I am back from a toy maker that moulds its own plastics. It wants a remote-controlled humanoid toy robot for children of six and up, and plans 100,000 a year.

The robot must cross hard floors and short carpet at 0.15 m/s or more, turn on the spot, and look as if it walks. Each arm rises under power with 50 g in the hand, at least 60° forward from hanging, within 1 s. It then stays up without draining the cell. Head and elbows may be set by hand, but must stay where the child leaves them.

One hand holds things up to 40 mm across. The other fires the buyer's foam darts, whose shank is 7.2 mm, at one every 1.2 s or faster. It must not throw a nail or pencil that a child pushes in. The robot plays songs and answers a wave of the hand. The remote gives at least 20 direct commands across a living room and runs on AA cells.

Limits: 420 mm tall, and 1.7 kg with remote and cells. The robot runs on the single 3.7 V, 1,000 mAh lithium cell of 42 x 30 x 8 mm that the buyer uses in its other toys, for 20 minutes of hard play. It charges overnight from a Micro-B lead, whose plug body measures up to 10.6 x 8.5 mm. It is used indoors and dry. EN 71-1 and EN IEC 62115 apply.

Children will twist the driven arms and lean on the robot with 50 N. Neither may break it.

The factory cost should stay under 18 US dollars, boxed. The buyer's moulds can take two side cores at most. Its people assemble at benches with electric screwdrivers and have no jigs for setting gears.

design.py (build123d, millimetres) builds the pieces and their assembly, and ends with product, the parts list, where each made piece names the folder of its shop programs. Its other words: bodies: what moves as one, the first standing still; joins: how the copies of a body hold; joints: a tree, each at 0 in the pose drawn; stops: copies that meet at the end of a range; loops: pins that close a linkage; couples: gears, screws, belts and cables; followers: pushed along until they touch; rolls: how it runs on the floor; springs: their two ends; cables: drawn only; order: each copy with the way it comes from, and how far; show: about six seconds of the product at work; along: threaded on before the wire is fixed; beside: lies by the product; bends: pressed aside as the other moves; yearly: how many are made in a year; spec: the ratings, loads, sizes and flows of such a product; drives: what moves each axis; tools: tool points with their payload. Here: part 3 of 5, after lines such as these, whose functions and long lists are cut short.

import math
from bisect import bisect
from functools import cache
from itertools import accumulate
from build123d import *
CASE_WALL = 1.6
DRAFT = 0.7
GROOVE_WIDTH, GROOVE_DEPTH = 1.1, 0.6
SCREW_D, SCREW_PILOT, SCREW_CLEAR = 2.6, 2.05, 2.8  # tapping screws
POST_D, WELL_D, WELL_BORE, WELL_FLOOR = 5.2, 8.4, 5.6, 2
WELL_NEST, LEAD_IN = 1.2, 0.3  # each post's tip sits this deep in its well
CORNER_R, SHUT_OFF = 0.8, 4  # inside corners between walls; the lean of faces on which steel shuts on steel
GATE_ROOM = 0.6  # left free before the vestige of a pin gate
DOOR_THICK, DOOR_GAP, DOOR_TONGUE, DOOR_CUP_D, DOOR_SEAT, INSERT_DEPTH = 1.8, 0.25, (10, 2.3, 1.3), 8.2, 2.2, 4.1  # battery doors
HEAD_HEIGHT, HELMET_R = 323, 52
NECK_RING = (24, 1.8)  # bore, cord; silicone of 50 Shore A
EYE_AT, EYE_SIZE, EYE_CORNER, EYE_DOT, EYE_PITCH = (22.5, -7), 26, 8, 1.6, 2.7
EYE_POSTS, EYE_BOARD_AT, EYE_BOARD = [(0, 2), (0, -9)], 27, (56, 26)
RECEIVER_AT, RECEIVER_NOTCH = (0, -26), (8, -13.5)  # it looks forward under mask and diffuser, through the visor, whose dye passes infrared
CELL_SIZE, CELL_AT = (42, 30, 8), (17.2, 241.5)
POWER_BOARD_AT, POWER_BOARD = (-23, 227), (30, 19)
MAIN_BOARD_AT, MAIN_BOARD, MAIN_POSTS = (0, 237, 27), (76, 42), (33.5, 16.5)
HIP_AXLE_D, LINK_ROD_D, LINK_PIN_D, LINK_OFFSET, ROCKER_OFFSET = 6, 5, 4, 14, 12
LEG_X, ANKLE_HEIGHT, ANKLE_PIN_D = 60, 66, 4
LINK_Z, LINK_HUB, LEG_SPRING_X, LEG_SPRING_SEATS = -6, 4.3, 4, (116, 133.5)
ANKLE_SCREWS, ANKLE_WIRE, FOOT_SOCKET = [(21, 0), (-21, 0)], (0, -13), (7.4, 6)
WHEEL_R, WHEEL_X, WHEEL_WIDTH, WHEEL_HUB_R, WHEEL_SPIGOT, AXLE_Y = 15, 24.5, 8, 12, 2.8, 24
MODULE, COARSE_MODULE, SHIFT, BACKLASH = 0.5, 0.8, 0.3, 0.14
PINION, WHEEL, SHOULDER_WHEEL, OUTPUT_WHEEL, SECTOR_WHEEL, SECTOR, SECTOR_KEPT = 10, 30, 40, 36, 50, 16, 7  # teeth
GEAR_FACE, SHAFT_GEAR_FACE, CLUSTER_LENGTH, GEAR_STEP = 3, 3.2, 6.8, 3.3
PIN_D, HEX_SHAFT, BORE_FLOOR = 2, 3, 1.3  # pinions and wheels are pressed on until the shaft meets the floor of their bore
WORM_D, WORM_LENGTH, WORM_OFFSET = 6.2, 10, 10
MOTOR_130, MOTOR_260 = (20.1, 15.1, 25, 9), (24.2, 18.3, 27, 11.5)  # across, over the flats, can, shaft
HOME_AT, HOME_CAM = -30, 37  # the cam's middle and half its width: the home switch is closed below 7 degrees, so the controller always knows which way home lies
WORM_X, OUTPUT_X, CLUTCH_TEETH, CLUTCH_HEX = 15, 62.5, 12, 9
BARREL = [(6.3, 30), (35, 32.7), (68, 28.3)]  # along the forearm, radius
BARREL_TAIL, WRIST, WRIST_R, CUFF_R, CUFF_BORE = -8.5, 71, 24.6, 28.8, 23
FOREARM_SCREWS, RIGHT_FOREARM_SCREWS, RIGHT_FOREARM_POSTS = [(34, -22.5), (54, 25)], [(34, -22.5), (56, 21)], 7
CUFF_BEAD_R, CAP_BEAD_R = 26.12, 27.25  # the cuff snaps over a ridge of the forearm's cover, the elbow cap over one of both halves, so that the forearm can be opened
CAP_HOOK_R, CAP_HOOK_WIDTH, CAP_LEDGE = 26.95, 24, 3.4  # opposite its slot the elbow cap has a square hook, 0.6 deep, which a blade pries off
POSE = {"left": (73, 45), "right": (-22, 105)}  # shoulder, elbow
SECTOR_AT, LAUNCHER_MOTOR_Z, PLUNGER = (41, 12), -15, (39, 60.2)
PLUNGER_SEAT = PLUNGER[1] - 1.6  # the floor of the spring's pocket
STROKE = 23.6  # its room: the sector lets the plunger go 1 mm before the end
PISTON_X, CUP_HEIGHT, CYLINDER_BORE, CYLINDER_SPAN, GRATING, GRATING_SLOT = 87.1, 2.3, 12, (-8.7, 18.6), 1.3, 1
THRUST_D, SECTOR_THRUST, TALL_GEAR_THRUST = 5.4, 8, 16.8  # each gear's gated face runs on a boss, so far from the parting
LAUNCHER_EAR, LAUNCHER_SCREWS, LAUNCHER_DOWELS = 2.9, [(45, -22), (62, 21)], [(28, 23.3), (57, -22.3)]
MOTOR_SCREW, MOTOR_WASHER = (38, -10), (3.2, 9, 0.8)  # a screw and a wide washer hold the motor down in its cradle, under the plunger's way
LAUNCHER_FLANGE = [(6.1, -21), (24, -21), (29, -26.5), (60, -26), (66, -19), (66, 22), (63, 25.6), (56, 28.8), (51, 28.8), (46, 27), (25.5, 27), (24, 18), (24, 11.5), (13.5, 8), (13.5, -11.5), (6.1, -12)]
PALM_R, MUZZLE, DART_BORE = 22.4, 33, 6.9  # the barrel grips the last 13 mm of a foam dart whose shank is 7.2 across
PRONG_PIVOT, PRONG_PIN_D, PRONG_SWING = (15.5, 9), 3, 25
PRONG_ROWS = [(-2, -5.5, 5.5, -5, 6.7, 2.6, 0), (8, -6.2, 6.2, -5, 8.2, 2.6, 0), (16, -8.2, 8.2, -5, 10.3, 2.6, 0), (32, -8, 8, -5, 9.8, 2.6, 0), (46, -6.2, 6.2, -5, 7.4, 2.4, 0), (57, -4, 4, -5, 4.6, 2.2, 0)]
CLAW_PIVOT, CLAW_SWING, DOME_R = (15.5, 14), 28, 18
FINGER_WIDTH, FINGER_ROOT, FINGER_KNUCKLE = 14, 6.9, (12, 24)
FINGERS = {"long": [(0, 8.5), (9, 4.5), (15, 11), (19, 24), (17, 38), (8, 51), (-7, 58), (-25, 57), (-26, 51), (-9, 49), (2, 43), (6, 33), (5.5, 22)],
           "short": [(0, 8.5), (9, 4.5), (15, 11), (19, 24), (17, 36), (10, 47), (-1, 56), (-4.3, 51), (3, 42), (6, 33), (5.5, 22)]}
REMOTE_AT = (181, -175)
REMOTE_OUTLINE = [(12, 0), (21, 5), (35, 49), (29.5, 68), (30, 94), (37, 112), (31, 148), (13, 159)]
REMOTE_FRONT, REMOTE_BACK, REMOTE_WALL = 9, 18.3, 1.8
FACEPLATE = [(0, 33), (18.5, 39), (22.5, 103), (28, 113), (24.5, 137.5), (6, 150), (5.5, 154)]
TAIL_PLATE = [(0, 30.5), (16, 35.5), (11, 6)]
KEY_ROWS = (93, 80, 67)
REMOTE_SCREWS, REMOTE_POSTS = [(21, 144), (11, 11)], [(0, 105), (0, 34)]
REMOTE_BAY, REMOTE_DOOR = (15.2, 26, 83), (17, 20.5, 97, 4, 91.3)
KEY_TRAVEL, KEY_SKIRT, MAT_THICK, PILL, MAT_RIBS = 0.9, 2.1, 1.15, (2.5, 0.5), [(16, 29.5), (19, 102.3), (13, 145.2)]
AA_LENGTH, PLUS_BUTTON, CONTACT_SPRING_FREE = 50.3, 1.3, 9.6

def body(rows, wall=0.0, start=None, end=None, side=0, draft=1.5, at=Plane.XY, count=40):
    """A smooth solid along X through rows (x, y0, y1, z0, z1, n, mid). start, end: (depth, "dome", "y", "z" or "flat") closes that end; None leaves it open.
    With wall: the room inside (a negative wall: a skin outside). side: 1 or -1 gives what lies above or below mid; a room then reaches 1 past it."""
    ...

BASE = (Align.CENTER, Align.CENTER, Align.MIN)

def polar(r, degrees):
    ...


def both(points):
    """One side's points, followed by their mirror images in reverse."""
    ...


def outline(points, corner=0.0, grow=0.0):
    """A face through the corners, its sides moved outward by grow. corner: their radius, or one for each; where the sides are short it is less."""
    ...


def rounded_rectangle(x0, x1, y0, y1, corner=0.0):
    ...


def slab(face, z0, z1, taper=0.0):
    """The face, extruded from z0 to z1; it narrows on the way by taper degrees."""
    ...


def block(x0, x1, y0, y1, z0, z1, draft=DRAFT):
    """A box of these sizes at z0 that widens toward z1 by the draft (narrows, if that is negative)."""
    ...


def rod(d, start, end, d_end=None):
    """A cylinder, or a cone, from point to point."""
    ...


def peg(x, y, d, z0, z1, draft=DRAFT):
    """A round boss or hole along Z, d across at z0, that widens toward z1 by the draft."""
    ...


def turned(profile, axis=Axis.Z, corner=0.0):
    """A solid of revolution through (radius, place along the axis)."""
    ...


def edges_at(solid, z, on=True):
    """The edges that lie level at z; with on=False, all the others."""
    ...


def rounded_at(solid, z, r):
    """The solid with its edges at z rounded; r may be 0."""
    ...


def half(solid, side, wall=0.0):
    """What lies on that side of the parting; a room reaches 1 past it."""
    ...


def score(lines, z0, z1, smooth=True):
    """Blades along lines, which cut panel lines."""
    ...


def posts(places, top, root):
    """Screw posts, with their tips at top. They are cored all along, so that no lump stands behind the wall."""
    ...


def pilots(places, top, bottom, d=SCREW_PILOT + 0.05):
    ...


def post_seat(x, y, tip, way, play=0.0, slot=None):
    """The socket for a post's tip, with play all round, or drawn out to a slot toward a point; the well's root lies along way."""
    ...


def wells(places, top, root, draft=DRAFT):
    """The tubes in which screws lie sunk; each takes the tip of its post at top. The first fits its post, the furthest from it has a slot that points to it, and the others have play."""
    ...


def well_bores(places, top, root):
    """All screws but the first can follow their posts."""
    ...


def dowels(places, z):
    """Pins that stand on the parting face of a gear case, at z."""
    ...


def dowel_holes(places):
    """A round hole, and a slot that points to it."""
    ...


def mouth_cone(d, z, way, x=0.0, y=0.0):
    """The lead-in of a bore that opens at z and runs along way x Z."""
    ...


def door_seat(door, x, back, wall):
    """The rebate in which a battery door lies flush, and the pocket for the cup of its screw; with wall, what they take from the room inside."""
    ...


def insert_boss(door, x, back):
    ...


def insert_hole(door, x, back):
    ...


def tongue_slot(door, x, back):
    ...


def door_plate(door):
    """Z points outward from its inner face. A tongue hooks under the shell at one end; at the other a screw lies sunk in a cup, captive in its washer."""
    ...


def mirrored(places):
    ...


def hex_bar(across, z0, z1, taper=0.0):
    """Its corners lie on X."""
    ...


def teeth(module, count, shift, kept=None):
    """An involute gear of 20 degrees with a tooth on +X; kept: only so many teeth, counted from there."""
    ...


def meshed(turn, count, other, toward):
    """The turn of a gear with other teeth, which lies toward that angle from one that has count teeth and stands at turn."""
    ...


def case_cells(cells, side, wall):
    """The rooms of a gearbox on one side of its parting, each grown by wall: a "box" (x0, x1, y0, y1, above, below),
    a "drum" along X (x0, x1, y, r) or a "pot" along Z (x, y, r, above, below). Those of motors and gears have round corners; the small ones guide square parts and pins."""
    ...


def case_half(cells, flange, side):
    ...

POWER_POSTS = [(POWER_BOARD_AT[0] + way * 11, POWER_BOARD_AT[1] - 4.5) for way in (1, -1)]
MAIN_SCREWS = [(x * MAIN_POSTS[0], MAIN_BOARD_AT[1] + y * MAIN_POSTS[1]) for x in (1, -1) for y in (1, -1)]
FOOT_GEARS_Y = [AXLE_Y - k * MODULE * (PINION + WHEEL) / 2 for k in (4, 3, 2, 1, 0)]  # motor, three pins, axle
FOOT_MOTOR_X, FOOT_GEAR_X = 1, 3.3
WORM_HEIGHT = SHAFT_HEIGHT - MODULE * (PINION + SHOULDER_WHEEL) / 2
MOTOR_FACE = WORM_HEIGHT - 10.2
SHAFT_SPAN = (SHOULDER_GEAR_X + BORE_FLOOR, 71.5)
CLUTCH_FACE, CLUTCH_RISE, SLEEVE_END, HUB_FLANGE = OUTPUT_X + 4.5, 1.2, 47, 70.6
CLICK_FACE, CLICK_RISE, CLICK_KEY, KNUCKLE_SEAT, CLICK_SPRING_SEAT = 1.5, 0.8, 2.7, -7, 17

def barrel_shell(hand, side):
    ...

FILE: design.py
def make_left_forearm_cover():
    return barrel_shell("left", -1)


def make_right_forearm_shell():
    return barrel_shell("right", 1)


def make_right_forearm_cover():
    return barrel_shell("right", -1)


CAP_RIM, CAP_CROWN_D, CUFF_RIM = 0.2 - BARREL[0][0], 46, -2.8


def elbow_cap_form(wall):
    """Z points back from the elbow."""
    rim, knee = CAP_RIM, 0.4 - BARREL_TAIL
    with BuildPart() as cap:
        with BuildSketch(Plane.XZ):
            with BuildLine():
                side = Line((30.1 - wall, rim - bool(wall)), (28.05 - wall, knee))
                dome = Spline(side @ 1, (17.5 - wall * 0.6, 22.5 - wall * 0.8), (0, 27 - wall), tangents=(side % 1, (-1, 0)))
                Polyline(dome @ 1, (0, rim - bool(wall)), side @ 0)
            make_face()
        revolve(axis=Axis.Z)
    return cap.solid()


def elbow_slot():
    """The way of the upper arm; its end stops the straight arm."""
    return slab(outline(both([(15.2, -14.7), (15.2, 3), (19.4, 9), (19.4, 50)]), [15, 3, 3, 0, 0, 3, 3, 15]), -8, 30, -DRAFT)


def make_elbow_cap():
    with BuildPart() as cap:
        add(elbow_cap_form(0))
        add(elbow_cap_form(-0.6) & peg(0, 0, CAP_CROWN_D, 10, 30, -2))  # raised crown
        add(elbow_cap_form(1.9), mode=Mode.SUBTRACT)
        add(turned([(28.6, -5.9), (CAP_BEAD_R, -4.3), (CAP_BEAD_R, -3.55), (CAP_BEAD_R + 0.23, -3.3), (CAP_BEAD_R + 0.2, -0.8), (28.6, -0.8)]))  # bead, low enough to strip from the core
        hook = turned([(28.6, CAP_RIM), (CAP_HOOK_R, -CAP_LEDGE - 0.6), (CAP_HOOK_R, -CAP_LEDGE), (28.6, -CAP_LEDGE)])
        add(hook & block(-CAP_HOOK_WIDTH / 2, CAP_HOOK_WIDTH / 2, -31, 0, CAP_RIM - 1, 0, 0))
        add(elbow_slot(), mode=Mode.SUBTRACT)
    return cap.part


def make_cuff():
    bead = [(26.6, -0.5), (CUFF_BEAD_R, -1), (CUFF_BEAD_R, -1.6)]
    with BuildPart() as cuff:
        add(turned([(26.75, CUFF_RIM), (CUFF_R, CUFF_RIM), (CUFF_R - 0.2, 5.4), (25.6, 5.4), (25, 4.4), (CUFF_BORE + 0.1, 4.4), (CUFF_BORE, 2.5), (26.55, 2.5), *bead], corner=[0, 0, 2.2, 0.5, *[0] * 7]))
    return cuff.part


# ---------------------------------------------------------------- launcher

TALL_GEAR_AT = tuple(Vector(SECTOR_AT) + Vector(math.sqrt((MODULE * (PINION + SECTOR_WHEEL) / 2) ** 2 - 1.5 ** 2), -1.5))[:2]
TALL_GEAR_WAY = math.degrees(math.atan2(SECTOR_AT[1] - TALL_GEAR_AT[1], SECTOR_AT[0] - TALL_GEAR_AT[0]))
LAUNCHER_MOTOR = (TALL_GEAR_AT[0] - 9.6, TALL_GEAR_AT[1] - WORM_OFFSET, LAUNCHER_MOTOR_Z)
WASHER_SEAT = LAUNCHER_MOTOR_Z + math.sqrt((MOTOR_130[0] / 2) ** 2 - (LAUNCHER_MOTOR[1] - MOTOR_SCREW[1] - MOTOR_WASHER[1] / 2) ** 2) - 0.04  # the washer's rim presses on the can's shoulder
SECTOR_R, SECTOR_TURN, SECTOR_TOP, CYCLE_SWITCH = COARSE_MODULE * SECTOR / 2, -55.5, 7.7, (16, -16.6)
CHANNEL = (PLUNGER[0] - STROKE - 0.05, PLUNGER[1] + 0.05)
SPRING_SEAT, WING_ROOM = CHANNEL[0] - 0.5, 17.8
RACK_TIPS = [0.65, 0.45, *[0.65] * (SECTOR_KEPT - 3), 0.8]  # above the pitch line
LAUNCHER_CELLS = [("box", *CHANNEL, -4.75, 4.85, 3.25, 4.75), ("box", *CHANNEL, 0, 6.8, 2.3, 2.3), ("box", *CHANNEL, -WING_ROOM, 0, 1.25, 1.25),
                  ("box", LAUNCHER_MOTOR[0] - MOTOR_130[2] - 0.15, LAUNCHER_MOTOR[0] + 0.15, LAUNCHER_MOTOR[1] - 7.53, LAUNCHER_MOTOR[1] + 7.53, 0, 10.08 - LAUNCHER_MOTOR_Z),
                  ("box", LAUNCHER_MOTOR[0] + 1.9, TALL_GEAR_AT[0] + 5.8, LAUNCHER_MOTOR[1] - 3.6, LAUNCHER_MOTOR[1] + 4, 0, 3.6 - LAUNCHER_MOTOR_Z),
                  ("pot", *SECTOR_AT, 7.7, 0, 2.3), ("pot", *SECTOR_AT, 13.3, SECTOR_THRUST + GATE_ROOM, 0), ("pot", *TALL_GEAR_AT, 8.3, 0, TALL_GEAR_THRUST + GATE_ROOM), ("pot", *TALL_GEAR_AT, 4, 8.9, 0),
                  ("pot", *SECTOR_AT, PIN_D / 2 + 0.02, 11.1, 5.1), ("pot", *TALL_GEAR_AT, PIN_D / 2 + 0.02, 11.1, 19.1),
                  ("box", CYCLE_SWITCH[0] - 8.1, CYCLE_SWITCH[0] + 0.1, CYCLE_SWITCH[1] - 2.55, CYCLE_SWITCH[1] + 2.55, 2.55, 2.55), ("box", CYCLE_SWITCH[0], 27, -18.4, -15, 2, 2)]

def launcher_notches(side):
    (x, y, z), (sx, sy) = LAUNCHER_MOTOR, CYCLE_SWITCH
    mouth = WRIST + CYLINDER_SPAN[0]
    room = block(mouth + 0.2, 75, -10, 10, 8, -8, SHUT_OFF) if side > 0 else block(mouth - 0.8, 75, -10, 10, -8, 8, 0)
    notches = [rod(6.3, (SPRING_SEAT, 0, 0), (CHANNEL[0] + 1, 0, 0)), rod(4.3, (CHANNEL[1] - 1, 0, 0), (68, 0, 0)), rod(CYLINDER_BORE + 3.6, (CHANNEL[1], 0, 0), (70, 0, 0)) & room,
               block(sx - 11, sx - 7, sy - 1.3, sy + 1.3, side * 2.2, -side)]
    return notches + ([block(x - 1, x + 3, y - 3.2, y + 3.2, z - 3.2, 1), block(x - 27.5, x - 24, y - 2.7, y + 2.7, z - 8, 1, SHUT_OFF)] if side < 0 else [])


def washer_recess(wall):
    return peg(*MOTOR_SCREW, MOTOR_WASHER[1] + 0.2 + 2 * wall, WASHER_SEAT - wall, -2 if wall else 1)


def motor_screw_boss():
    """It stands against the outside of the motor's cradle."""
    cup = rounded_at(washer_recess(CASE_WALL), WASHER_SEAT - CASE_WALL, CORNER_R)
    return cup + peg(*MOTOR_SCREW, POST_D, WASHER_SEAT - 9.3, WASHER_SEAT - 1) - case_cells(LAUNCHER_CELLS, -1, 0)


def launcher_half(side):
    """The case has spigots for the forearm's wells, the lid sockets for its posts."""
    gear, thrust = (SECTOR_AT, SECTOR_THRUST) if side > 0 else (TALL_GEAR_AT, TALL_GEAR_THRUST)
    with BuildPart() as case:
        add(case_half(LAUNCHER_CELLS, outline(LAUNCHER_FLANGE, 1), side))
        add(peg(*gear, THRUST_D, side * thrust, side * (thrust + 1), 15) - peg(*gear, PIN_D + 0.04, 0, side * 20, 0))
        if side < 0:
            add([*(peg(x, y, POST_D, -LAUNCHER_EAR, -1) for x, y in FOREARM_SCREWS), *(peg(x, y, POST_D, -9.3, -1) for x, y in LAUNCHER_SCREWS), *dowels(LAUNCHER_DOWELS, 0)])
            add(motor_screw_boss())
            add([*pilots(LAUNCHER_SCREWS, 0, -8), washer_recess(0), *pilots([MOTOR_SCREW], WASHER_SEAT, WASHER_SEAT - 8)], mode=Mode.SUBTRACT)
        else:
            add([peg(x, y, 7.4, LAUNCHER_EAR + WELL_NEST, 1) for x, y in FOREARM_SCREWS])
            add([*(post_seat(x, y, LAUNCHER_EAR, -1) for x, y in FOREARM_SCREWS), *(peg(x, y, SCREW_CLEAR, -1, 3, 0) for x, y in LAUNCHER_SCREWS), *dowel_holes(LAUNCHER_DOWELS)], mode=Mode.SUBTRACT)
        add([*launcher_notches(side), *(peg(x, y, SCREW_CLEAR, -4, 4, 0) for x, y in FOREARM_SCREWS)], mode=Mode.SUBTRACT)
    return case.part


def make_launcher_case():
    return launcher_half(-1)


def make_launcher_lid():
    return launcher_half(1)


def tall_gear_bore():
    return peg(0, 0, PIN_D + 0.1, 1, LAUNCHER_MOTOR_Z - GEAR_FACE, 0.55)


def make_tall_gear():
    foot = LAUNCHER_MOTOR_Z - GEAR_FACE / 2
    with BuildPart() as gear:
        extrude(Pos(0, 0, foot) * teeth(MODULE, WHEEL, -SHIFT), amount=GEAR_FACE, dir=(0, 0, 1))
        add(peg(0, 0, 6.4, 4.4, foot + 1))
        extrude(Pos(0, 0, 4) * teeth(MODULE, PINION, SHIFT), amount=4.6, dir=(0, 0, 1))
        add([peg(0, 0, PIN_D + 0.15, 0, 9, 0), tall_gear_bore()], mode=Mode.SUBTRACT)
    return gear.part


def make_sector_gear():
    """Over half of its small gear has no teeth, so that it lets the plunger go once a turn."""
    with BuildPart() as gear:
        extrude(Pos(0, 0, SECTOR_TOP - 2.5) * Rot(0, 0, meshed(-90, PINION, SECTOR_WHEEL, TALL_GEAR_WAY)) * teeth(MODULE, SECTOR_WHEEL, -SHIFT), amount=2.5, dir=(0, 0, 1))
        extrude(Pos(0, 0, -2) * Rot(0, 0, SECTOR_TURN) * teeth(COARSE_MODULE, SECTOR, 0, SECTOR_KEPT), amount=7.5, dir=(0, 0, 1))
        add([peg(0, 0, PIN_D + 0.15, -3, 9, 0), peg(0, 0, 7.6, 5, -3, 1) - peg(0, 0, 4.4, -3.5, 6, 1)], mode=Mode.SUBTRACT)
    return gear.part


def plunger_pocket():
    return block(PLUNGER[0] - 1, PLUNGER_SEAT, -3.25, 3.25, -3.25, 4)


def make_plunger():
    """The rack's second tooth is cut down, so that the sector comes in on the first; its last stands proud, so that the others fly past free."""
    (rear, front), pitch, line = PLUNGER, math.pi * COARSE_MODULE, SECTOR_AT[1] - SECTOR_R
    first, flank = SECTOR_AT[0] + SECTOR_R * math.radians(SECTOR_TURN + 90) - pitch / 2, math.tan(math.radians(20))
    width = lambda up: pitch / 4 - 0.07 - up * flank
    rack = [(first + k * pitch + way * width(up), line + up) for k, tip in enumerate(RACK_TIPS) for way, up in ((-1, -1.1), (-1, tip), (1, tip), (1, -1.1))]
    with BuildPart() as plunger:
        add([block(rear, front, -4.5, line - 1, 0, z, -DRAFT) for z in (3, -4.5)])
        add(slab(outline([(rack[0][0], 4), *rack, (rack[-1][0], 4)]), -2, 2))
        add(slab(outline([(rear, -4), (rear, -13), (rear + 2, -15), (rear + 3.6, -15), (rear + 6.2, -17.4), (rear + 8, -17.4), (rear + 10, -15), (front, -15), (front, -4)]), -1, 1))  # wing, with the cam for the cycle switch
        x, r = PISTON_X, CYLINDER_BORE / 2 - 0.3
        add(turned([(0, front - 1), (2, front - 1), (2, x - 1.4), (r, x - 1.2), (r, x - 0.15), (1.5, x), (1.5, x + 1.2), (2.1, x + 1.25), (2.1, x + 1.5), (1.3, x + 2.2), (0, x + 2.25)], Axis.X))  # rod, piston and the button for its cup
        add(plunger_pocket(), mode=Mode.SUBTRACT)
    return plunger.part


def make_piston_cup():
    """Its lip seals on the forward stroke and lets air by on the way back."""
    lip = CYLINDER_BORE / 2 + 0.25
    with BuildPart() as cup:
        add(turned([(1.5, 0), (lip - 0.75, 0), (lip, CUP_HEIGHT), (lip - 0.7, CUP_HEIGHT), (lip - 1.5, 1.2), (1.5, 1.2)]))
    return cup.part


# ---------------------------------------------------------------- hands

def wrist_plate():
    """The flange that lies in the forearm's groove; its notches take the forearm's keys."""
    return peg(0, 0, 2 * WRIST_R, -2, 0, 0) - [block(-1.6, 1.6, way * 22.4, way * 26, -3, 1, 0) for way in (1, -1)]


THIRDS = [Rot(0, 0, 120 * k) for k in range(3)]
PALM_SCREWS = [tuple(polar(13, 60 + 120 * k))[:2] for k in range(3)]
PRONG_SPRING = PRONG_PIVOT[0] + 3.4


def make_muzzle_plate():
    r, z = PRONG_PIVOT
    stub, opened = PRONG_PIN_D / 2 + 0.06, Pos(r, 0, z) * Rot(0, PRONG_SWING, 0) * block(-20, 20, -20, 20, PRONG_ROWS[0][0] + 0.15, 20, 0)
    saddles = [(block(r - 3.6, r + 3.1, way * 6.7, way * 8.5, z + stub - 0.06, -1) & peg(0, 0, 2 * PALM_R - 4.8, z + 2, -2)) - block(r - stub, r + stub, -10, 10, z - stub + 0.05, z + 3) for way in (1, -1)]
    stops = [block(r - 1.5, r + 6.1, way * 2.3, way * 4.8, 5.6, -1) - opened for way in (1, -1)]  # the open prong's heel lands on these
    with BuildPart() as plate:
        add(wrist_plate())
        add([turn * feature for turn in THIRDS for feature in (*saddles, *stops, peg(PRONG_SPRING, 0, 2.3, 2.5, -1))])
        add([peg(0, 0, CYLINDER_BORE + 3.3, -3, 1, 0), *(peg(x, y, SCREW_CLEAR, -3, 1, 0) for x, y in PALM_SCREWS)], mode=Mode.SUBTRACT)
    return plate.part


@cache
def palm_form(wall):
    r = PALM_R - wall
    with BuildPart() as palm:
        add(turned([(0, -bool(wall)), (r, -bool(wall)), (r - 0.5, 13.5 - wall * 0.5), (7, 22 - wall), (0, 22 - wall)], corner=[0, 0, 8 - wall, 0, 0]))
        with PolarLocations(12.5, 3, 60), Locations((0, 0, 15.5)):
            Sphere(7.2 - wall)  # lobes between the prongs
    return palm.solid()


def palm_slots():
    return [turn * block(PRONG_PIVOT[0] - 0.2, 30, -6.7, 6.7, -1, 30) for turn in THIRDS]


def dart_bore():
    """The barrel, and the three slots in its floor."""
    floor, slot = CYLINDER_SPAN[1] + GRATING, GRATING_SLOT
    slots = [block((2 * k - 0.5) * slot, (2 * k + 0.5) * slot, -long, long, floor - GRATING - 0.3, floor + 1, 0) for k, long in ((-1, 2.1), (0, 3.1), (1, 2.1))]
    return peg(0, 0, DART_BORE, floor, MUZZLE + 1, 0.55) + slots


def make_muzzle_palm():
    (r, z), (mouth, floor) = PRONG_PIVOT, CYLINDER_SPAN
    keepers = [turn * block(r - 2.5, r + 2.5, way * 6.7, way * 8.5, z + PRONG_PIN_D / 2 + 0.06, 25) for turn in THIRDS for way in (1, -1)]
    with BuildPart() as palm:
        add(palm_form(0))
        add(turned([(0, 19), (7.4, 19), (6.3, MUZZLE - 4), (5, MUZZLE), (0, MUZZLE)], corner=[0, 0, 4, 0.8, 0]))
        add(palm_form(1.6) - [*posts(PALM_SCREWS, 0, 30), peg(0, 0, CYLINDER_BORE + 3, mouth, 30, 0.55), *keepers], mode=Mode.SUBTRACT)
        add(peg(0, 0, CYLINDER_BORE + 3, mouth, 1, 0.55))
        add([*palm_slots(), dart_bore(), peg(0, 0, CYLINDER_BORE, floor, mouth - 1, 0.55), mouth_cone(CYLINDER_BORE + 0.4, mouth, 1)], mode=Mode.SUBTRACT)
    return palm.part


@cache
def prong_form(wall):
    return body(PRONG_ROWS, wall, end=(7, "dome"), side=1, count=30)


def prong_heel():
    return block(-8, PRONG_ROWS[0][0] + 0.1, -9, 9, 2, 12, 2)


def prong_bore(way):
    return rod(PRONG_PIN_D - 0.06, (0, 0, 0), (0, way * 30, 0))


def make_prong():
    """X runs from its pivot to its tip and Z outward; the ribs of its hollow side grip. Its root is thick on both sides of the spring, round a steel pin."""
    cheeks = [block(x0, x1, way * y, way * 10, 0, 12) for x0, x1, y in ((-4, 4.5, 2.3), (4.5, 14.5, 3.5)) for way in (1, -1)]
    with BuildPart() as prong:
        add(prong_form(0))
        add([prong_form(1.4) - [*(block(x, x + 1.3, -10, 10, 0, 12) for x in (4.1, *range(14, 50, 4))), *cheeks], prong_heel()], mode=Mode.SUBTRACT)
        add([rod(PRONG_PIN_D + 3.4, (0, way * 2.4, 0), (0, way * 5.2, 0)) for way in (1, -1)])
        add([prong_bore(1), prong_bore(-1)], mode=Mode.SUBTRACT)
    return prong.part


DOME_SCREWS = [(0, 11.5), (0, -11.5)]
LUG_SPAN = (FINGER_ROOT + 0.45, 11)


def claw_pin_holes(way):
    return [rod(2.94, (x * CLAW_PIVOT[0], way * 6, CLAW_PIVOT[1]), (x * CLAW_PIVOT[0], way * 14, CLAW_PIVOT[1])) for x in (1, -1)]


def make_knuckle_frame():
    x, z = CLAW_PIVOT
    stop = x + (Rot(0, 0, -CLAW_SWING) * Pos(-2, -13)).position.X - 0.05
    lug = (rod(8.6, (x, 5, z), (x, 13, z)) + block(x - 4.3, x + 4.3, 5, 13, z, -1)) & block(0, 30, *LUG_SPAN, z + 5, -1, 0.55)
    quarter = [lug, block(-1, stop, 3.9, 6.4, 5, -1), block(x + 2.08, x + 5.5, -1, 4, 4, -1)]  # lug, open stop, shut stop
    with BuildPart() as frame:
        add(wrist_plate())
        for feature in quarter:
            add([feature, feature.mirror(Plane.XZ), feature.mirror(Plane.YZ), feature.rotate(Axis.Z, 180)])
        add([*claw_pin_holes(1), *claw_pin_holes(-1), *(peg(x, y, SCREW_CLEAR, -3, 1, 0) for x, y in DOME_SCREWS)], mode=Mode.SUBTRACT)
    return frame.part


def dome_form(wall):
    r = DOME_R - wall
    with BuildPart() as dome:
        with BuildSketch(Plane.XZ):
            with BuildLine():
                crown = TangentArc((0, 6 + r), (r, 6.4), tangent=(1, 0))
                Polyline(crown @ 1, (r + (0.45 if wall else 0.15), -bool(wall)), (0, -bool(wall)), crown @ 0)
            make_face()
        revolve(axis=Axis.Z)
    return dome.solid()


def dome_slots():
    return [block(way * 10, way * 30, -11.5, 11.5, -1, 30) for way in (1, -1)]


def make_palm_dome():
    with BuildPart() as dome:
        add(dome_form(0))
        add([dome_form(1.6) - posts(DOME_SCREWS, 0, 30), *dome_slots()], mode=Mode.SUBTRACT)
        add([blade - dome_form(GROOVE_DEPTH) for blade in score([[(-5, way * 15), (-3, way * 8), (3, way * 8), (5, way * 15)] for way in (1, -1)], 8, 30)], mode=Mode.SUBTRACT)
    return dome.part


@cache
def finger_form(which, wall):
    """X outward and Y forward from the pivot; the fingers of a jaw lie hollow side to hollow side."""
    levels = [(-bool(wall), -wall), (FINGER_WIDTH - 2.6 - wall * 0.5, -wall - 0.35), (FINGER_WIDTH - wall, -wall * 0.55 - 1.7)]
    form = Solid.make_loft([(Pos(0, 0, z) * outline(FINGERS[which], 0, grow)).outer_wire() for z, grow in levels], True)
    return form.fillet(CORNER_R, [edge for z, _ in levels[1:] for edge in edges_at(form, z)]) if wall > 1 else form


def finger(which):
    (x, y), joints = FINGER_KNUCKLE, [[(19, 37), (4, 32)], [(9, 52), (1, 41)]]
    with BuildPart() as part:
        add(finger_form(which, 0))
        add(peg(x, y, 8, FINGER_WIDTH + 1, FINGER_WIDTH - 1, 15))
        add(slab(outline([(-2, -13), (2, -13), (2, -8), (5, -3), (10, 8), (2, 11), (-4.6, 2.5), (-4.6, -2.5), (-2, -6)], 1), 0, FINGER_ROOT, 1))
        add(half(rod(5, (-1, -10, 0), (-3.6, -10, 0), 3.6), 1))  # seat of the spring
        add(finger_form(which, 1.5) - peg(x, y, 4.6, 0, 16), mode=Mode.SUBTRACT)
        add([peg(0, 0, 3.15, -1, 8, 0.55), peg(x, y, PIN_D + 0.05, -1, 8.2, 0), peg(x, y, 3, FINGER_WIDTH, 16, 0), slab(outline([(3.5, 1.5), (5.5, 6), (2, 6.5), (0, 3.8)], 0.6), -1, FINGER_ROOT - 1.6, 1)], mode=Mode.SUBTRACT)
        add(score(joints, FINGER_WIDTH - GROOVE_DEPTH, 16), mode=Mode.SUBTRACT)
    return part.part


def make_long_finger_upper():
    return finger("long")


def make_long_finger_lower():
    return mirror(finger("long"), Plane.XY)


def make_short_finger_upper():
    return finger("short")


def make_short_finger_lower():
    return mirror(finger("short"), Plane.XY)


# ---------------------------------------------------------------- remote

KEY_BOARD_TOP = REMOTE_FRONT - REMOTE_WALL - KEY_SKIRT - 0.1
CELL_Z = DOOR_THICK + 7.5 - REMOTE_BACK
BACK_DOOR = (REMOTE_DOOR, 0, REMOTE_BACK)
EMITTER_Y = REMOTE_OUTLINE[-1][1] - 7.6


def key_faces(grow):
    """The 22 keys."""
    side = [[(12, 135), (17.5, 127), (12, 118), (10.5, 127)], [(9.5, 141.5), (11.5, 143.3), (21.5, 136), (22.5, 128.5), (17, 135.5)], [(21.5, 122), (24.5, 122), (24, 109), (15.5, 108), (19.5, 115)],
            *([(15.5, y + 5.5), (19 - 0.5 * k, y + 5.5), (19 - 0.5 * k, y - 5), (9, y - 5)] for k, y in enumerate(KEY_ROWS))]
    middle = [both([(0, 143.5), (7, 138.5), (7, 136)]), both([(0, 110), (7, 115.5), (7, 118)]), *(both([(0, y - 5.5), (9, y + 2), (9, y + 4.5)]) for y in KEY_ROWS), both([(0, 38), (9.5, 41.5), (9.5, 46)])]
    shapes = [*side, *([(-x, y) for x, y in shape] for shape in side), *middle]
    rounds = [(0, 127, 6.4), (0, 54.5, 4), (12.5, 53, 4), (-12.5, 53, 4)]
    return [*(outline(shape, 1.4 + grow, grow) for shape in shapes), *(Pos(x, y) * Face(Wire.make_circle(r + grow)) for x, y, r in rounds)]


@cache
def remote_form(wall, side):
    depth = REMOTE_FRONT if side > 0 else REMOTE_BACK
    levels = [(-bool(wall), -wall), (depth - 4 - wall * 0.4, -wall - depth * 0.025), (depth - wall, -wall * 0.4 - 4.2)]
    form = Solid.make_loft([(Pos(0, 0, side * z) * outline(both(REMOTE_OUTLINE), 4, grow)).outer_wire() for z, grow in levels], True)
    if wall:
        form = form.fillet(wall, [edge for z, _ in levels[1:] for edge in edges_at(form, side * z)])
    if side > 0:
        return form
    (x, y0, y1), grow = REMOTE_BAY, wall * 0.8
    bay = block(-x - grow, x + grow, y0 - grow, y1 + grow, CELL_Z + 7.3 + grow, -22)
    return form - bay.fillet(CORNER_R + grow, edges_at(bay, -22, False)) - door_seat(*BACK_DOOR, grow)


def remote_notches():
    return [rod(5.15, (0, EMITTER_Y, 0), (0, EMITTER_Y + 10, 0))]


def contact_places():
    """Each cell's ends: across, along, and the way into the bay."""
    return [(x, y, way) for x in (7.4, -7.4) for y, way in ((REMOTE_BAY[1], 1), (REMOTE_BAY[2], -1))]


def remote_windows(side):
    if side > 0:
        return [slab(face, 5, 12) for face in key_faces(0.25)]
    tabs = [block(x - 1.5, x + 1.5, y - way * 0.02, y + way * 1, CELL_Z + 6, 2, 0) for x, y, way in contact_places()]
    return [*well_bores(mirrored(REMOTE_SCREWS), -1, -20), insert_hole(*BACK_DOOR), *tabs]


def make_remote_front():
    screws, top = mirrored(REMOTE_SCREWS), REMOTE_FRONT
    ribs = [block(-x, x, y, y + 1.2, KEY_BOARD_TOP + MAT_THICK, 12) for x, y in MAT_RIBS]  # they hold the mat on the board
    with BuildPart() as shell:
        add(remote_form(0, 1))
        add(slab(outline(both(TAIL_PLATE), 1.5), top - 0.5, top + 1, 20))
        add([slab(outline(both(FACEPLATE), 1.5, 0.1), top - 0.5, top + 2), slab(outline(both([(1.8, 13), (2.8, 25)]), 0.5), top, top + 2)], mode=Mode.SUBTRACT)
        add(score([[(way * 21, 18), (way * 28.5, 48), (way * 24.5, 64)] for way in (1, -1)], top - GROOVE_DEPTH, top + 1, False), mode=Mode.SUBTRACT)
        add(remote_form(REMOTE_WALL, 1) - [*posts(screws, 0, 12), *posts(REMOTE_POSTS, KEY_BOARD_TOP - 2.6, 12), *ribs], mode=Mode.SUBTRACT)
        add(posts(screws, -1, 1))
        add(peg(*REMOTE_POSTS[0], 3, top - 0.5 - GATE_ROOM, top, 15), mode=Mode.SUBTRACT)  # for the faceplate's gate
        add([*remote_notches(), *remote_windows(1)], mode=Mode.SUBTRACT)
    return shell.part


def make_remote_back():
    bosses = [*wells(mirrored(REMOTE_SCREWS), -1, -20), insert_boss(*BACK_DOOR), block(-1, 1, EMITTER_Y - 3.5, EMITTER_Y - 0.1, -1.2, -20),
              block(-4, 4, EMITTER_Y + 1.15, EMITTER_Y + 2.4, -0.6, -20, 0.55)]
    with BuildPart() as shell:
        add(remote_form(0, -1))
        add([remote_form(REMOTE_WALL, -1) - bosses, tongue_slot(*BACK_DOOR)], mode=Mode.SUBTRACT)
        add(wells(mirrored(REMOTE_SCREWS), -1, -3))
        add([block(way * 14.9, way * 16.2, 36, 72, KEY_BOARD_TOP - 1.6, -1.6) for way in (1, -1)] + [block(-14, 14, y, y + 1.3, KEY_BOARD_TOP - 1.6, 1 - REMOTE_BACK, 0.55) for y in (99, 133)])  # the board lies on these
        add([*remote_notches(), *remote_windows(-1)], mode=Mode.SUBTRACT)
    return shell.part


def make_remote_faceplate():
    with BuildPart() as plate:
        extrude(outline(both(FACEPLATE), 1.5), amount=1.4, dir=(0, 0, 1))
        add([slab(face, -1, 2) for face in key_faces(0.25)], mode=Mode.SUBTRACT)
        add([*score([[(-20, 102.5), (0, 101.5), (20, 102.5)]], 1.0, 2), peg(0, 149, 2, 1.0, 2, 0)], mode=Mode.SUBTRACT)
    return plate.part


def key_sheet():
    return outline(both([(19, 28.2), (22, 102), (26.5, 107), (26.5, 124), (24, 138), (16, 142.3), (15.5, 147)]), 1.5)


def key_cones(low, high):
    """One for each key, between two (height, growth of its outline)."""
    return [Solid.make_loft([(Pos(0, 0, z) * face).outer_wire() for (z, _), face in zip((low, high), faces)], True) for faces in zip(key_faces(low[1]), key_faces(high[1]))]


def key_middles():
    return [tuple(face.center())[:2] for face in key_faces(0)]


def make_key_mat():
    """Each key stands on a sloping skirt, 0.5 thick, that snaps over; a carbon pill is moulded into its underside."""
    roof = KEY_SKIRT - 0.3
    with BuildPart() as mat:
        extrude(key_sheet(), amount=MAT_THICK, dir=(0, 0, 1))
        add([*key_cones((MAT_THICK, 0.9), (KEY_SKIRT, 0)), *(slab(face, KEY_SKIRT, KEY_SKIRT + 4.5, 3) for face in key_faces(0))])
        add([*(slab(face, -1, 0.75) for face in key_faces(0.6)), *key_cones((0.75, 0.6), (roof, -0.4)), *(peg(x, y, POST_D + 0.3, -1, 2, 0) for x, y in REMOTE_POSTS)], mode=Mode.SUBTRACT)
        add([peg(x, y, PILL[0] + 0.6, KEY_TRAVEL + PILL[1], roof + 0.2, 0) for x, y in key_middles()])
    return mat.part


def make_remote_door():
    return door_plate(REMOTE_DOOR)


# ---------------------------------------------------------------- boards, rods and springs

BOARD_THICK = 1.6
MAIN_HOLES = [(x - MAIN_BOARD_AT[0], y - MAIN_BOARD_AT[1]) for x, y in MAIN_SCREWS]
EYE_HOLES = [(x, y - EYE_AT[1]) for x, y in EYE_POSTS]
POWER_HOLES = [(POWER_BOARD_AT[0] - x, y - POWER_BOARD_AT[1]) for x, y in POWER_POSTS]
SWITCH_AT, SWITCH_PITCH, SWITCH_HOLE, SWITCH_TRAVEL = (0, 4.5), 4.7, 1.5, 4
# JST PH and VH sockets and solder pads, on their boards
MAIN_PLUGS = {"head": (0, 21), "launcher": (18, 21), "left shoulder": (38, 0), "right shoulder": (-38, 0), "speaker": (-24, -21), "supply": (-12.8, -21), "right foot": (-4.6, -21), "left foot": (4.6, -21)}
POWER_PLUGS, USB_AT = {"cell": (-10.2, 4.2), "main": (10.9, 4.2)}, (0, -4.7)
VH_PITCH, VH_HOLE = 3.96, 1.7
USB_WINDOW = (11.6, 9.3)  # for the overmould of a USB Micro-B plug, 10.6 x 8.5 at most
EYE_PLUG, MICROPHONE_PADS, CELL_PADS, EMITTER_PADS = (12, 8), (-12, -10), (7.4, 89), (1.3, 144.5)


def board(face, holes, d=2.8):
    with BuildPart() as laminate:
        extrude(face, amount=BOARD_THICK, dir=(0, 0, 1))
        add([peg(x, y, d, -1, 3, 0) for x, y in holes], mode=Mode.SUBTRACT)
    return laminate.part


def board_face(size):
    return rounded_rectangle(-size[0] / 2, size[0] / 2, -size[1] / 2, size[1] / 2, 2)


def make_main_board():
    return board(board_face(MAIN_BOARD), MAIN_HOLES)


def make_eye_board():
    (x, y), tab = (size / 2 for size in EYE_BOARD), RECEIVER_AT[1] - EYE_AT[1] - 4.5
    return board(outline(both([(x, y), (x, -y), (7, -y), (7, tab)]), 2), EYE_HOLES)


def make_power_board():
    legs = [peg(SWITCH_AT[0] + k * SWITCH_PITCH, SWITCH_AT[1], SWITCH_HOLE, -1, 3, 0) for k in (-1, 0, 1)]
    return board(board_face(POWER_BOARD), POWER_HOLES) - [*legs, *(peg(x, y + way * VH_PITCH / 2, VH_HOLE, -1, 3, 0) for x, y in POWER_PLUGS.values() for way in (1, -1))]


def make_remote_board():
    return board(key_sheet(), REMOTE_POSTS, POST_D + 0.3)


HIP_AXLE_LENGTH, LINK_ROD_LENGTH, WHEEL_AXLE_LENGTH = 2 * LEG_X + 34, 2 * LEG_X - 0.8, 2 * (WHEEL_X + WHEEL_WIDTH - BORE_FLOOR)


def make_hip_axle():
    return rod(HIP_AXLE_D, (0, 0, 0), (0, 0, HIP_AXLE_LENGTH))


def make_link_rod():
    return rod(LINK_ROD_D, (0, 0, 0), (0, 0, LINK_ROD_LENGTH))


def make_wheel_axle():
    return hex_bar(HEX_SHAFT, 0, WHEEL_AXLE_LENGTH)


def make_gear_shaft():
    return hex_bar(HEX_SHAFT, 0, SHAFT_SPAN[1] - SHAFT_SPAN[0])


# wire, outside, active coils, free length, fitted length
# The click spring is so short that the disc sits on its square post before the forearm is closed; the screws then draw it down by 2.8 mm.
# The legs' springs, 4 N/mm, work against each other through the rocker: they bring both legs upright and take up the play of rocker and links.
SPRINGS = {"clutch": (1.3, 12.4, 3.5, 21.8, OUTPUT_X + 2 - SLEEVE_END - 2), "click": (1.5, 14, 2.6, 15.3, CLICK_SPRING_SEAT - CLICK_FACE - CLICK_RISE - 2.22),
           "launcher": (0.5, 6.1, 30.5, 63, PLUNGER_SEAT - SPRING_SEAT), "prong": (0.55, 3.6, 12, 17, PRONG_PIVOT[1] + 4), "claw": (0.8, 7.2, 14, 34, 2 * CLAW_PIVOT[0] - 4),
           "leg": (1, 9, 5, 22, LEG_SPRING_SEATS[1] - LEG_SPRING_SEATS[0])}


def coil(which):
    wire, outer, _, _, length = SPRINGS[which]
    with BuildPart() as spring:
        with BuildSketch():
            Circle(outer / 2)
            Circle(outer / 2 - wire, mode=Mode.SUBTRACT)
        extrude(amount=length)
    return spring.part


def make_clutch_spring():
    return coil("clutch")


def make_click_spring():
    return coil("click")


def make_launcher_spring():
    return coil("launcher")


def make_prong_spring():
    return coil("prong")


def make_leg_spring():
    return coil("leg")


def make_claw_spring():
    return coil("claw")


# ---------------------------------------------------------------- bought parts

def tapping_screw(length):
    with BuildPart() as screw:
        add(turned([(0, -length), (0.25, -length), (1.3, 2.08 - length), (1.3, 0), (2.45, 0), (2.45, 1.25), (1.65, 2.16), (0, 2.16)]))
        with Locations((0, 0, 2.16)):
            Box(2.6, 0.6, 2, mode=Mode.SUBTRACT)
            Box(0.6, 2.6, 2, mode=Mode.SUBTRACT)
    return screw.part


def dowel(d, length):
    with BuildPart() as pin:
        Cylinder(d / 2, length, align=BASE)
        chamfer(pin.edges().filter_by(GeomType.CIRCLE), d / 10)
    return pin.part


def make_shoulder_motor():
    """Its face lies on z = 0, its flats toward Y."""
    across, flats, length, _ = MOTOR_260
    with BuildPart() as motor:
        with BuildSketch():
            Circle(across / 2)
            Rectangle(across + 1, flats, mode=Mode.INTERSECT)
        extrude(amount=-length)
        fillet(motor.faces().filter_by(Axis.Z).edges(), 0.9)
        add([rod(6.1, (0, 0, -length - 1.5), (0, 0, 1.6)), *(block(way * across * 0.33 - 0.2, way * across * 0.33 + 0.2, -1, 1, -length, -length - 3, 0) for way in (1, -1))])
        add(rod(PIN_D + 0.04, (0, 0, -length + 2), (0, 0, 2)), mode=Mode.SUBTRACT)
    return motor.part


def make_shoulder_motor_shaft():
    return rod(PIN_D, (0, 0, 2.1 - MOTOR_260[2]), (0, 0, MOTOR_260[3]))


# The depths at which the motors' shafts stop their worms
WORM_BORE = MOTOR_260[3] - (WORM_HEIGHT - MOTOR_FACE - WORM_LENGTH / 2)
LAUNCHER_WORM_BORE = MOTOR_130[3] - (TALL_GEAR_AT[0] - LAUNCHER_MOTOR[0] - WORM_LENGTH / 2)


def worm_form(depth):
    """Single start, right-handed; a groove crosses +X at half its length. It is pressed on until the shaft meets the floor of its bore."""
    lead, tip, root = math.pi * MODULE, WORM_D / 2, WORM_D / 2 - 2.25 * MODULE
    profile = Face(Wire.make_polygon([(root - 0.1, 0, -0.64), (tip, 0, -0.2), (tip, 0, 0.2), (root - 0.1, 0, 0.64)]))
    turn = Solid.sweep(profile, Wire([Edge.make_helix(lead, lead, root)]), is_frenet=True)
    with BuildPart() as worm:
        Cylinder(root, WORM_LENGTH, align=BASE, rotation=(0, 0, 90))
        add([Pos(0, 0, WORM_LENGTH / 2 + (k + 0.5) * lead) * turn for k in range(-3, 2)])
        add(peg(0, 0, PIN_D - 0.05, -1, depth, 0), mode=Mode.SUBTRACT)
    return worm.part


def make_worm():
    return worm_form(WORM_BORE)


def make_launcher_worm():
    return worm_form(LAUNCHER_WORM_BORE)


def make_switch_block():
    """A leaf switch; its blade leaves it along +X."""
    return block(-8, 0, -2.5, 2.5, -2.5, 2.5, 0)


def make_switch_blade():
    return block(0, 9, -0.12, 0.12, -1.5, 1.5, 0)


def make_power_switch():
    with BuildPart() as switch:
        Box(12.7, 6.9, 6.4, align=BASE)
        add(block(-3.6, 3.6, -1.6, 1.6, 3, 7, 0), mode=Mode.SUBTRACT)
    return switch.part


def make_power_lever():
    return block(0.55, 3.55, -1.5, 1.5, 3.05, 11, 0)


def make_pouch_cell():
    with BuildPart() as cell:
        Box(*CELL_SIZE, align=BASE)
        fillet(cell.edges().filter_by(Axis.X), 2)
    return cell.part


def make_washer():
    return turned([(1.6, 0), (3.5, 0), (3.5, 0.5), (1.6, 0.5)])


def make_motor_washer():
    bore, outside, thick = MOTOR_WASHER
    return turned([(bore / 2, 0), (outside / 2, 0), (outside / 2, thick), (bore / 2, thick)])


def make_neck_ring():
    bore, cord = NECK_RING
    return Solid.make_torus((bore + cord) / 2, cord / 2)


def make_aa_cell():
    return turned([(0, 0), (6.75, 0), (7.15, 0.5), (7.15, 48.6), (6.75, 49.1), (2.55, 49.1), (2.55, AA_LENGTH), (0, AA_LENGTH)])


def contact_plate():
    """It lies against the end of the bay. Its tag goes through the floor, and the door keeps it there; Z points to the cell."""
    return block(-5, 5, -7.4, 7.25 - CORNER_R, 0, 0.3, 0) + block(-1.4, 1.4, 6, 11, 0, 0.3, 0)

def make_spring_contact():
    fitted = REMOTE_BAY[2] - REMOTE_BAY[1] - AA_LENGTH - PLUS_BUTTON + 0.2
    return contact_plate() + turned([(3.9, 0.2), (4.5, 0.2), (2.5, fitted), (1.9, fitted)])


def make_plus_contact():
    return contact_plate() + rod(5, (0, 0, 0.2), (0, 0, PLUS_BUTTON), 2.5)


def make_key_pill():
    return rod(PILL[0], (0, 0, 0), (0, 0, PILL[1]))


def make_door_screw():
    with BuildPart() as screw:
        add(turned([(0, -6), (0.95, -6), (1.25, -5.7), (1.25, 0), (2.5, 0), (2.5, 0.94), (1.45, 2.1), (0, 2.1)]))
        with Locations((0, 0, 2.1)):
            Box(2.6, 0.6, 2, mode=Mode.SUBTRACT)
            Box(0.6, 2.6, 2, mode=Mode.SUBTRACT)
    return screw.part


def make_retaining_washer():
    return turned([(1.25, 0), (3, 0), (3, 0.5), (1.25, 0.5)])


def make_door_insert():
    return turned([(1.25, -4), (1.75, -4), (1.75, 0), (1.25, 0)])


PLUG_SIZE, PLUG_GRIP = (5.8, 4.5), 0.03  # JST PHR-2; the socket's friction lock grips it


def make_foot_socket():
    """Its flange lies on z = 0."""
    x, y = (size / 2 for size in FOOT_SOCKET)
    with BuildPart() as housing:
        add([block(-x, x, -y, y, -5, 5, 0), block(-x - 1.3, x + 1.3, -y - 1.3, y + 1.3, 0, 1, 0)])
        add(block(-PLUG_SIZE[0] / 2, PLUG_SIZE[0] / 2, PLUG_GRIP - PLUG_SIZE[1] / 2, PLUG_SIZE[1] / 2 - PLUG_GRIP, 0, 6, 0), mode=Mode.SUBTRACT)
    return housing.part


def make_foot_plug():
    x, y = (size / 2 for size in PLUG_SIZE)
    return block(-x, x, -y, y, 0, 6.9, 0)


def make_emitter():
    with BuildPart() as lamp:
        add(turned([(0, 0), (2.9, 0), (2.9, 1), (2.5, 1), (2.5, 8.6), (0, 8.6)], corner=[0, 0, 0, 0, 2.35, 0]))
        add(block(-1.5, 1.5, -0.25, 0.25, -4, 0.5, 0))
    return lamp.part


# ---------------------------------------------------------------- units as sold

DC_MOTOR_D = 20.1  # can diameter
DC_MOTOR_FLATS = [15.1]  # thickness over the can's flats; none if it is round
DC_MOTOR_BODY = 25  # length of the can and its end cap
DC_MOTOR_CAP = 5  # length of the end cap
DC_MOTOR_TABS = 3  # length of the terminals behind it
DC_MOTOR_SHAFT = 2  # shaft diameter, round
DC_MOTOR_SHAFT_L = 9  # shaft's end from the front
DC_MOTOR_BOSS = 6.1  # boss round the shaft, diameter
DC_MOTOR_BOSS_H = 1.6  # boss height
DC_MOTOR_SCREWS = []  # threads in the front from the middle, along x; none if it is clamped
DC_MOTOR_THREAD = 0  # their thread
DC_MOTOR_VENTS = []  # cooling windows in the can, height; none if closed


def dc_motor_helper(width, top, length):
    with BuildSketch(Plane.XY.offset(top)) as outline:
        Circle(width / 2)
        for flats in DC_MOTOR_FLATS:
            Rectangle(width + 1, flats + width - DC_MOTOR_D, mode=Mode.INTERSECT)
    return extrude(outline.sketch, -length)


def make_dc_motor_motor():
    top = Align.CENTER, Align.CENTER, Align.MAX
    with BuildPart() as motor:
        add(dc_motor_helper(DC_MOTOR_D, 0, DC_MOTOR_BODY - DC_MOTOR_CAP))
        fillet(motor.faces().sort_by(Axis.Z)[-1].edges(), 0.9)  # the can is drawn from sheet
        add(dc_motor_helper(DC_MOTOR_D - 1, DC_MOTOR_CAP - DC_MOTOR_BODY, DC_MOTOR_CAP))  # plastic end cap
        Cylinder(DC_MOTOR_BOSS / 2, DC_MOTOR_BOSS_H, align=(Align.CENTER, Align.CENTER, Align.MIN))
        Cylinder(DC_MOTOR_SHAFT / 2 + 0.02, 2 * DC_MOTOR_BOSS_H + 2, mode=Mode.SUBTRACT)
        with Locations((0, 0, -DC_MOTOR_BODY)):
            Cylinder(DC_MOTOR_BOSS / 2, DC_MOTOR_TABS / 2, align=top)  # rear bearing
        with Locations((-DC_MOTOR_D * 0.33, 0, -DC_MOTOR_BODY), (DC_MOTOR_D * 0.33, 0, -DC_MOTOR_BODY)):
            Box(0.4, DC_MOTOR_D * 0.1, DC_MOTOR_TABS, align=top)  # terminals
        for x in DC_MOTOR_SCREWS:
            with Locations((x, 0, 0)):
                Cylinder(DC_MOTOR_THREAD / 2, 6, mode=Mode.SUBTRACT)
        for high in DC_MOTOR_VENTS:
            with Locations((0, DC_MOTOR_D / 2, -high), (0, -DC_MOTOR_D / 2, -high)):
                Box(DC_MOTOR_D * 0.35, 4, high, mode=Mode.SUBTRACT)
    return motor.part


def make_dc_motor_shaft():
    with BuildPart() as shaft:
        with Locations((0, 0, -DC_MOTOR_BOSS_H - 0.9)):
            Cylinder(DC_MOTOR_SHAFT / 2, DC_MOTOR_SHAFT_L + DC_MOTOR_BOSS_H + 0.9, align=(Align.CENTER, Align.CENTER, Align.MIN))
        chamfer(shaft.edges().group_by(Axis.Z)[-1], 0.2)
    return shaft.part


SPEAKER_D = 28  # outside diameter
SPEAKER_H = 5  # depth over all
SPEAKER_RIM = 2  # width of the gasket on the rim
SPEAKER_RIM_H = 0.6  # gasket thickness
SPEAKER_TRAY = 2.6  # basket depth, rim to floor
SPEAKER_FLOOR = 22  # diameter of the basket's floor
SPEAKER_CUP = 13.5  # magnet cup diameter
SPEAKER_VENT = 2.2  # vents in the floor


def make_speaker_basket():
    a, b, g = SPEAKER_D / 2 - SPEAKER_RIM - 0.8, SPEAKER_FLOOR / 2, -SPEAKER_RIM_H
    with BuildPart() as basket:
        with BuildSketch(Plane.XZ):  # 0.5 mm sheet, pressed to a tray with a flat rim
            with BuildLine():
                Polyline((0, -SPEAKER_TRAY), (b, -SPEAKER_TRAY), (a, g), (SPEAKER_D / 2, g), (SPEAKER_D / 2, g - 0.5), (a + 0.5, g - 0.5), (b + 0.4, -SPEAKER_TRAY - 0.5), (0, -SPEAKER_TRAY - 0.5), close=True)
            make_face()
        revolve(axis=Axis.Z)
        with PolarLocations((SPEAKER_CUP + SPEAKER_FLOOR) / 4, 6):
            Cylinder(SPEAKER_VENT / 2, 100, mode=Mode.SUBTRACT)
        with Locations((0, 0, -SPEAKER_H)):
            Cylinder(SPEAKER_CUP / 2, SPEAKER_H - SPEAKER_TRAY, align=(Align.CENTER, Align.CENTER, Align.MIN))  # the magnet in its cup
        fillet(basket.edges().group_by(Axis.Z)[0], 0.5)
    return basket.part


def make_speaker_cone():
    a, g, c = SPEAKER_D / 2 - SPEAKER_RIM, -SPEAKER_RIM_H, SPEAKER_CUP * 0.36
    roll, low = 0.07 * SPEAKER_D, -SPEAKER_TRAY + 0.6
    with BuildPart() as cone:
        with BuildSketch(Plane.XZ):  # rim, roll, cone and dome: one curve drawn twice, 0.25 mm apart
            with BuildLine():
                for up in (0, 0.25):
                    Line((a - 0.02, g + up), (a - 0.8, g + up))
                    ThreePointArc((a - 0.8, g + up), (a - 0.8 - roll / 2, g + up + 0.1 * roll), (a - 0.8 - roll, g + up))
                    Line((a - 0.8 - roll, g + up), (c, low + up))
                    ThreePointArc((c, low + up), (c / 2, low + up + 0.19 * c), (0, low + up + 0.25 * c))
                Line((a - 0.02, g), (a - 0.02, g + 0.25))
                Line((0, low + 0.25 * c), (0, low + 0.25 * c + 0.25))
            make_face()
        revolve(axis=Axis.Z)
    return cone.part


def make_speaker_gasket():
    with BuildPart() as gasket:
        Cylinder(SPEAKER_D / 2, SPEAKER_RIM_H, align=(Align.CENTER, Align.CENTER, Align.MAX))
        Cylinder(SPEAKER_D / 2 - SPEAKER_RIM, SPEAKER_RIM_H, align=(Align.CENTER, Align.CENTER, Align.MAX), mode=Mode.SUBTRACT)
    return gasket.part


def make_speaker_terminals():
    wide = (SPEAKER_FLOOR - SPEAKER_CUP) / 2 - 0.6
    with BuildPart() as terminals:
        with Locations((0, -(SPEAKER_FLOOR + SPEAKER_CUP) / 4, -SPEAKER_TRAY - 0.5)):
            Box(SPEAKER_CUP * 0.38, wide, 0.6, align=(Align.CENTER, Align.CENTER, Align.MAX))
        with Locations((-SPEAKER_CUP * 0.1, -(SPEAKER_FLOOR + SPEAKER_CUP) / 4, -SPEAKER_TRAY - 1.1), (SPEAKER_CUP * 0.1, -(SPEAKER_FLOOR + SPEAKER_CUP) / 4, -SPEAKER_TRAY - 1.1)):
            Cylinder(min(wide, SPEAKER_CUP * 0.2) * 0.4, 0.2, align=(Align.CENTER, Align.CENTER, Align.MAX))  # solder
    return terminals.part


ELECTRET_MIC_D = 4  # diameter of the can
ELECTRET_MIC_H = 1.5  # height of the can, without terminals and cloth (0.2)
ELECTRET_MIC_FELT = 2.6  # diameter of the dust cloth
ELECTRET_MIC_PORT = 0.5  # sound hole under the cloth
ELECTRET_MIC_PITCH = 1.7  # between the terminals
ELECTRET_MIC_PAD = 0.9  # solder pad
ELECTRET_MIC_PAD_T = 0.2  # how far the solder stands out behind
ELECTRET_MIC_PIN_D = 0.4  # pin diameter (a capsule without pins: within the solder)
ELECTRET_MIC_PIN_L = 0.2  # how far the pins stand out behind (without pins: the solder's height)


def make_electret_mic_can():
    with BuildPart() as can:
        Cylinder(ELECTRET_MIC_D / 2, ELECTRET_MIC_H, align=(Align.CENTER, Align.CENTER, Align.MIN))
        fillet(can.edges().group_by(Axis.Z)[-1], 0.25)
        fillet(can.edges().group_by(Axis.Z)[0], 0.15)  # the edge is rolled over the board
        Cylinder(ELECTRET_MIC_D / 2 - 0.6, 0.2, align=(Align.CENTER, Align.CENTER, Align.MIN), mode=Mode.SUBTRACT)
        with Locations((0, 0, 0.2)):
            Cylinder(ELECTRET_MIC_D / 2 - 0.2, ELECTRET_MIC_H - 0.4, align=(Align.CENTER, Align.CENTER, Align.MIN), mode=Mode.SUBTRACT)
        with Locations((0, 0, ELECTRET_MIC_H)):
            Cylinder(ELECTRET_MIC_PORT / 2, 1, mode=Mode.SUBTRACT)
    return can.part


def make_electret_mic_cloth():
    with BuildPart() as cloth:
        with Locations((0, 0, ELECTRET_MIC_H)):
            Cylinder(ELECTRET_MIC_FELT / 2, 0.2, align=(Align.CENTER, Align.CENTER, Align.MIN))
    return cloth.part


def make_electret_mic_board():
    with BuildPart() as board:
        with Locations((0, 0, 0.2)):
            Cylinder(ELECTRET_MIC_D / 2 - 0.2, 0.4, align=(Align.CENTER, Align.CENTER, Align.MIN))
    return board.part


def make_electret_mic_terminals():
    with BuildPart() as terminals:
        with Locations((-ELECTRET_MIC_PITCH / 2, 0, 0.2), (ELECTRET_MIC_PITCH / 2, 0, 0.2)):
            Cylinder(ELECTRET_MIC_PAD / 2, ELECTRET_MIC_PAD_T + 0.2, align=(Align.CENTER, Align.CENTER, Align.MAX))
            Cylinder(ELECTRET_MIC_PIN_D / 2, ELECTRET_MIC_PIN_L + 0.2, align=(Align.CENTER, Align.CENTER, Align.MAX))
        with Locations((ELECTRET_MIC_PITCH / 2, 0, 0.2)):  # the track that joins ground to the can
            Box(ELECTRET_MIC_D / 2 - 0.6 - ELECTRET_MIC_PITCH / 2, ELECTRET_MIC_PAD / 2, 0.05, align=(Align.MIN, Align.CENTER, Align.MAX))
    return terminals.part


AXLE_CAP_AXLE = HIP_AXLE_D  # axle diameter, plain round
AXLE_CAP_D = 15  # outside diameter
AXLE_CAP_SPRING = 0.2  # spring washer's sheet
AXLE_CAP_TEETH = 6  # teeth


def make_axle_cap_washer():
    edge, rise = AXLE_CAP_D / 2, 0.07 * AXLE_CAP_D
    with BuildPart() as washer:
        with Locations((0, 0, rise / 2 + AXLE_CAP_SPRING)):
            Cone(edge, AXLE_CAP_AXLE / 2, rise)  # dished, so that its teeth bite when pulled
        with Locations((0, 0, AXLE_CAP_SPRING / 2)):
            Cylinder(edge, AXLE_CAP_SPRING)
        with Locations((0, 0, rise / 2)):
            Cone(edge - 0.3, AXLE_CAP_AXLE / 2 - 0.3, rise, mode=Mode.SUBTRACT)
        Cylinder(AXLE_CAP_AXLE / 2, 4 * rise + 4, mode=Mode.SUBTRACT)
        with PolarLocations(AXLE_CAP_AXLE / 2 + AXLE_CAP_D * 0.03, AXLE_CAP_TEETH):
            Box(AXLE_CAP_D * 0.12, AXLE_CAP_AXLE * 0.1 + 0.4, 4 * rise + 4, mode=Mode.SUBTRACT)  # slots between the teeth
    return washer.part


# ---------------------------------------------------------------- places

HANDS = {"left": 1, "right": -1}
TRUNK = Plane.XZ.location
HEAD = TRUNK * Pos(0, HEAD_HEIGHT)
ABOUT_FACE = Rot(0, 180, 0)
REMOTE = Pos(*REMOTE_AT) * TRUNK
LEG = [Pos(s * LEG_X, 0) * Plane.YZ.location for s in HANDS.values()]
FOOT = [Pos(s * LEG_X, 0) for s in HANDS.values()]
FOOT_TRAIN = [foot * Pos(0, 0, WHEEL_R) * Plane.YZ.location for foot in FOOT]
FOOT_TURNS = list(accumulate(range(4), lambda turn, _: meshed(turn, WHEEL, PINION, 180), initial=0))[::-1]
FOOT_MOTOR = [train * Pos(FOOT_GEARS_Y[0], 0, FOOT_MOTOR_X) * Rot(0, 0, 90) for train in FOOT_TRAIN]
OUTWARD = [Plane((0, 0, 0), (0, s, 0), (s, 0, 0)).location for s in HANDS.values()]
HUB_TURN = [-90 - s * (POSE[hand][0] - HOME_AT) for hand, s in HANDS.items()]
SHAFT_TURN = [meshed(turn, OUTPUT_WHEEL, PINION, -90) for turn in HUB_TURN]
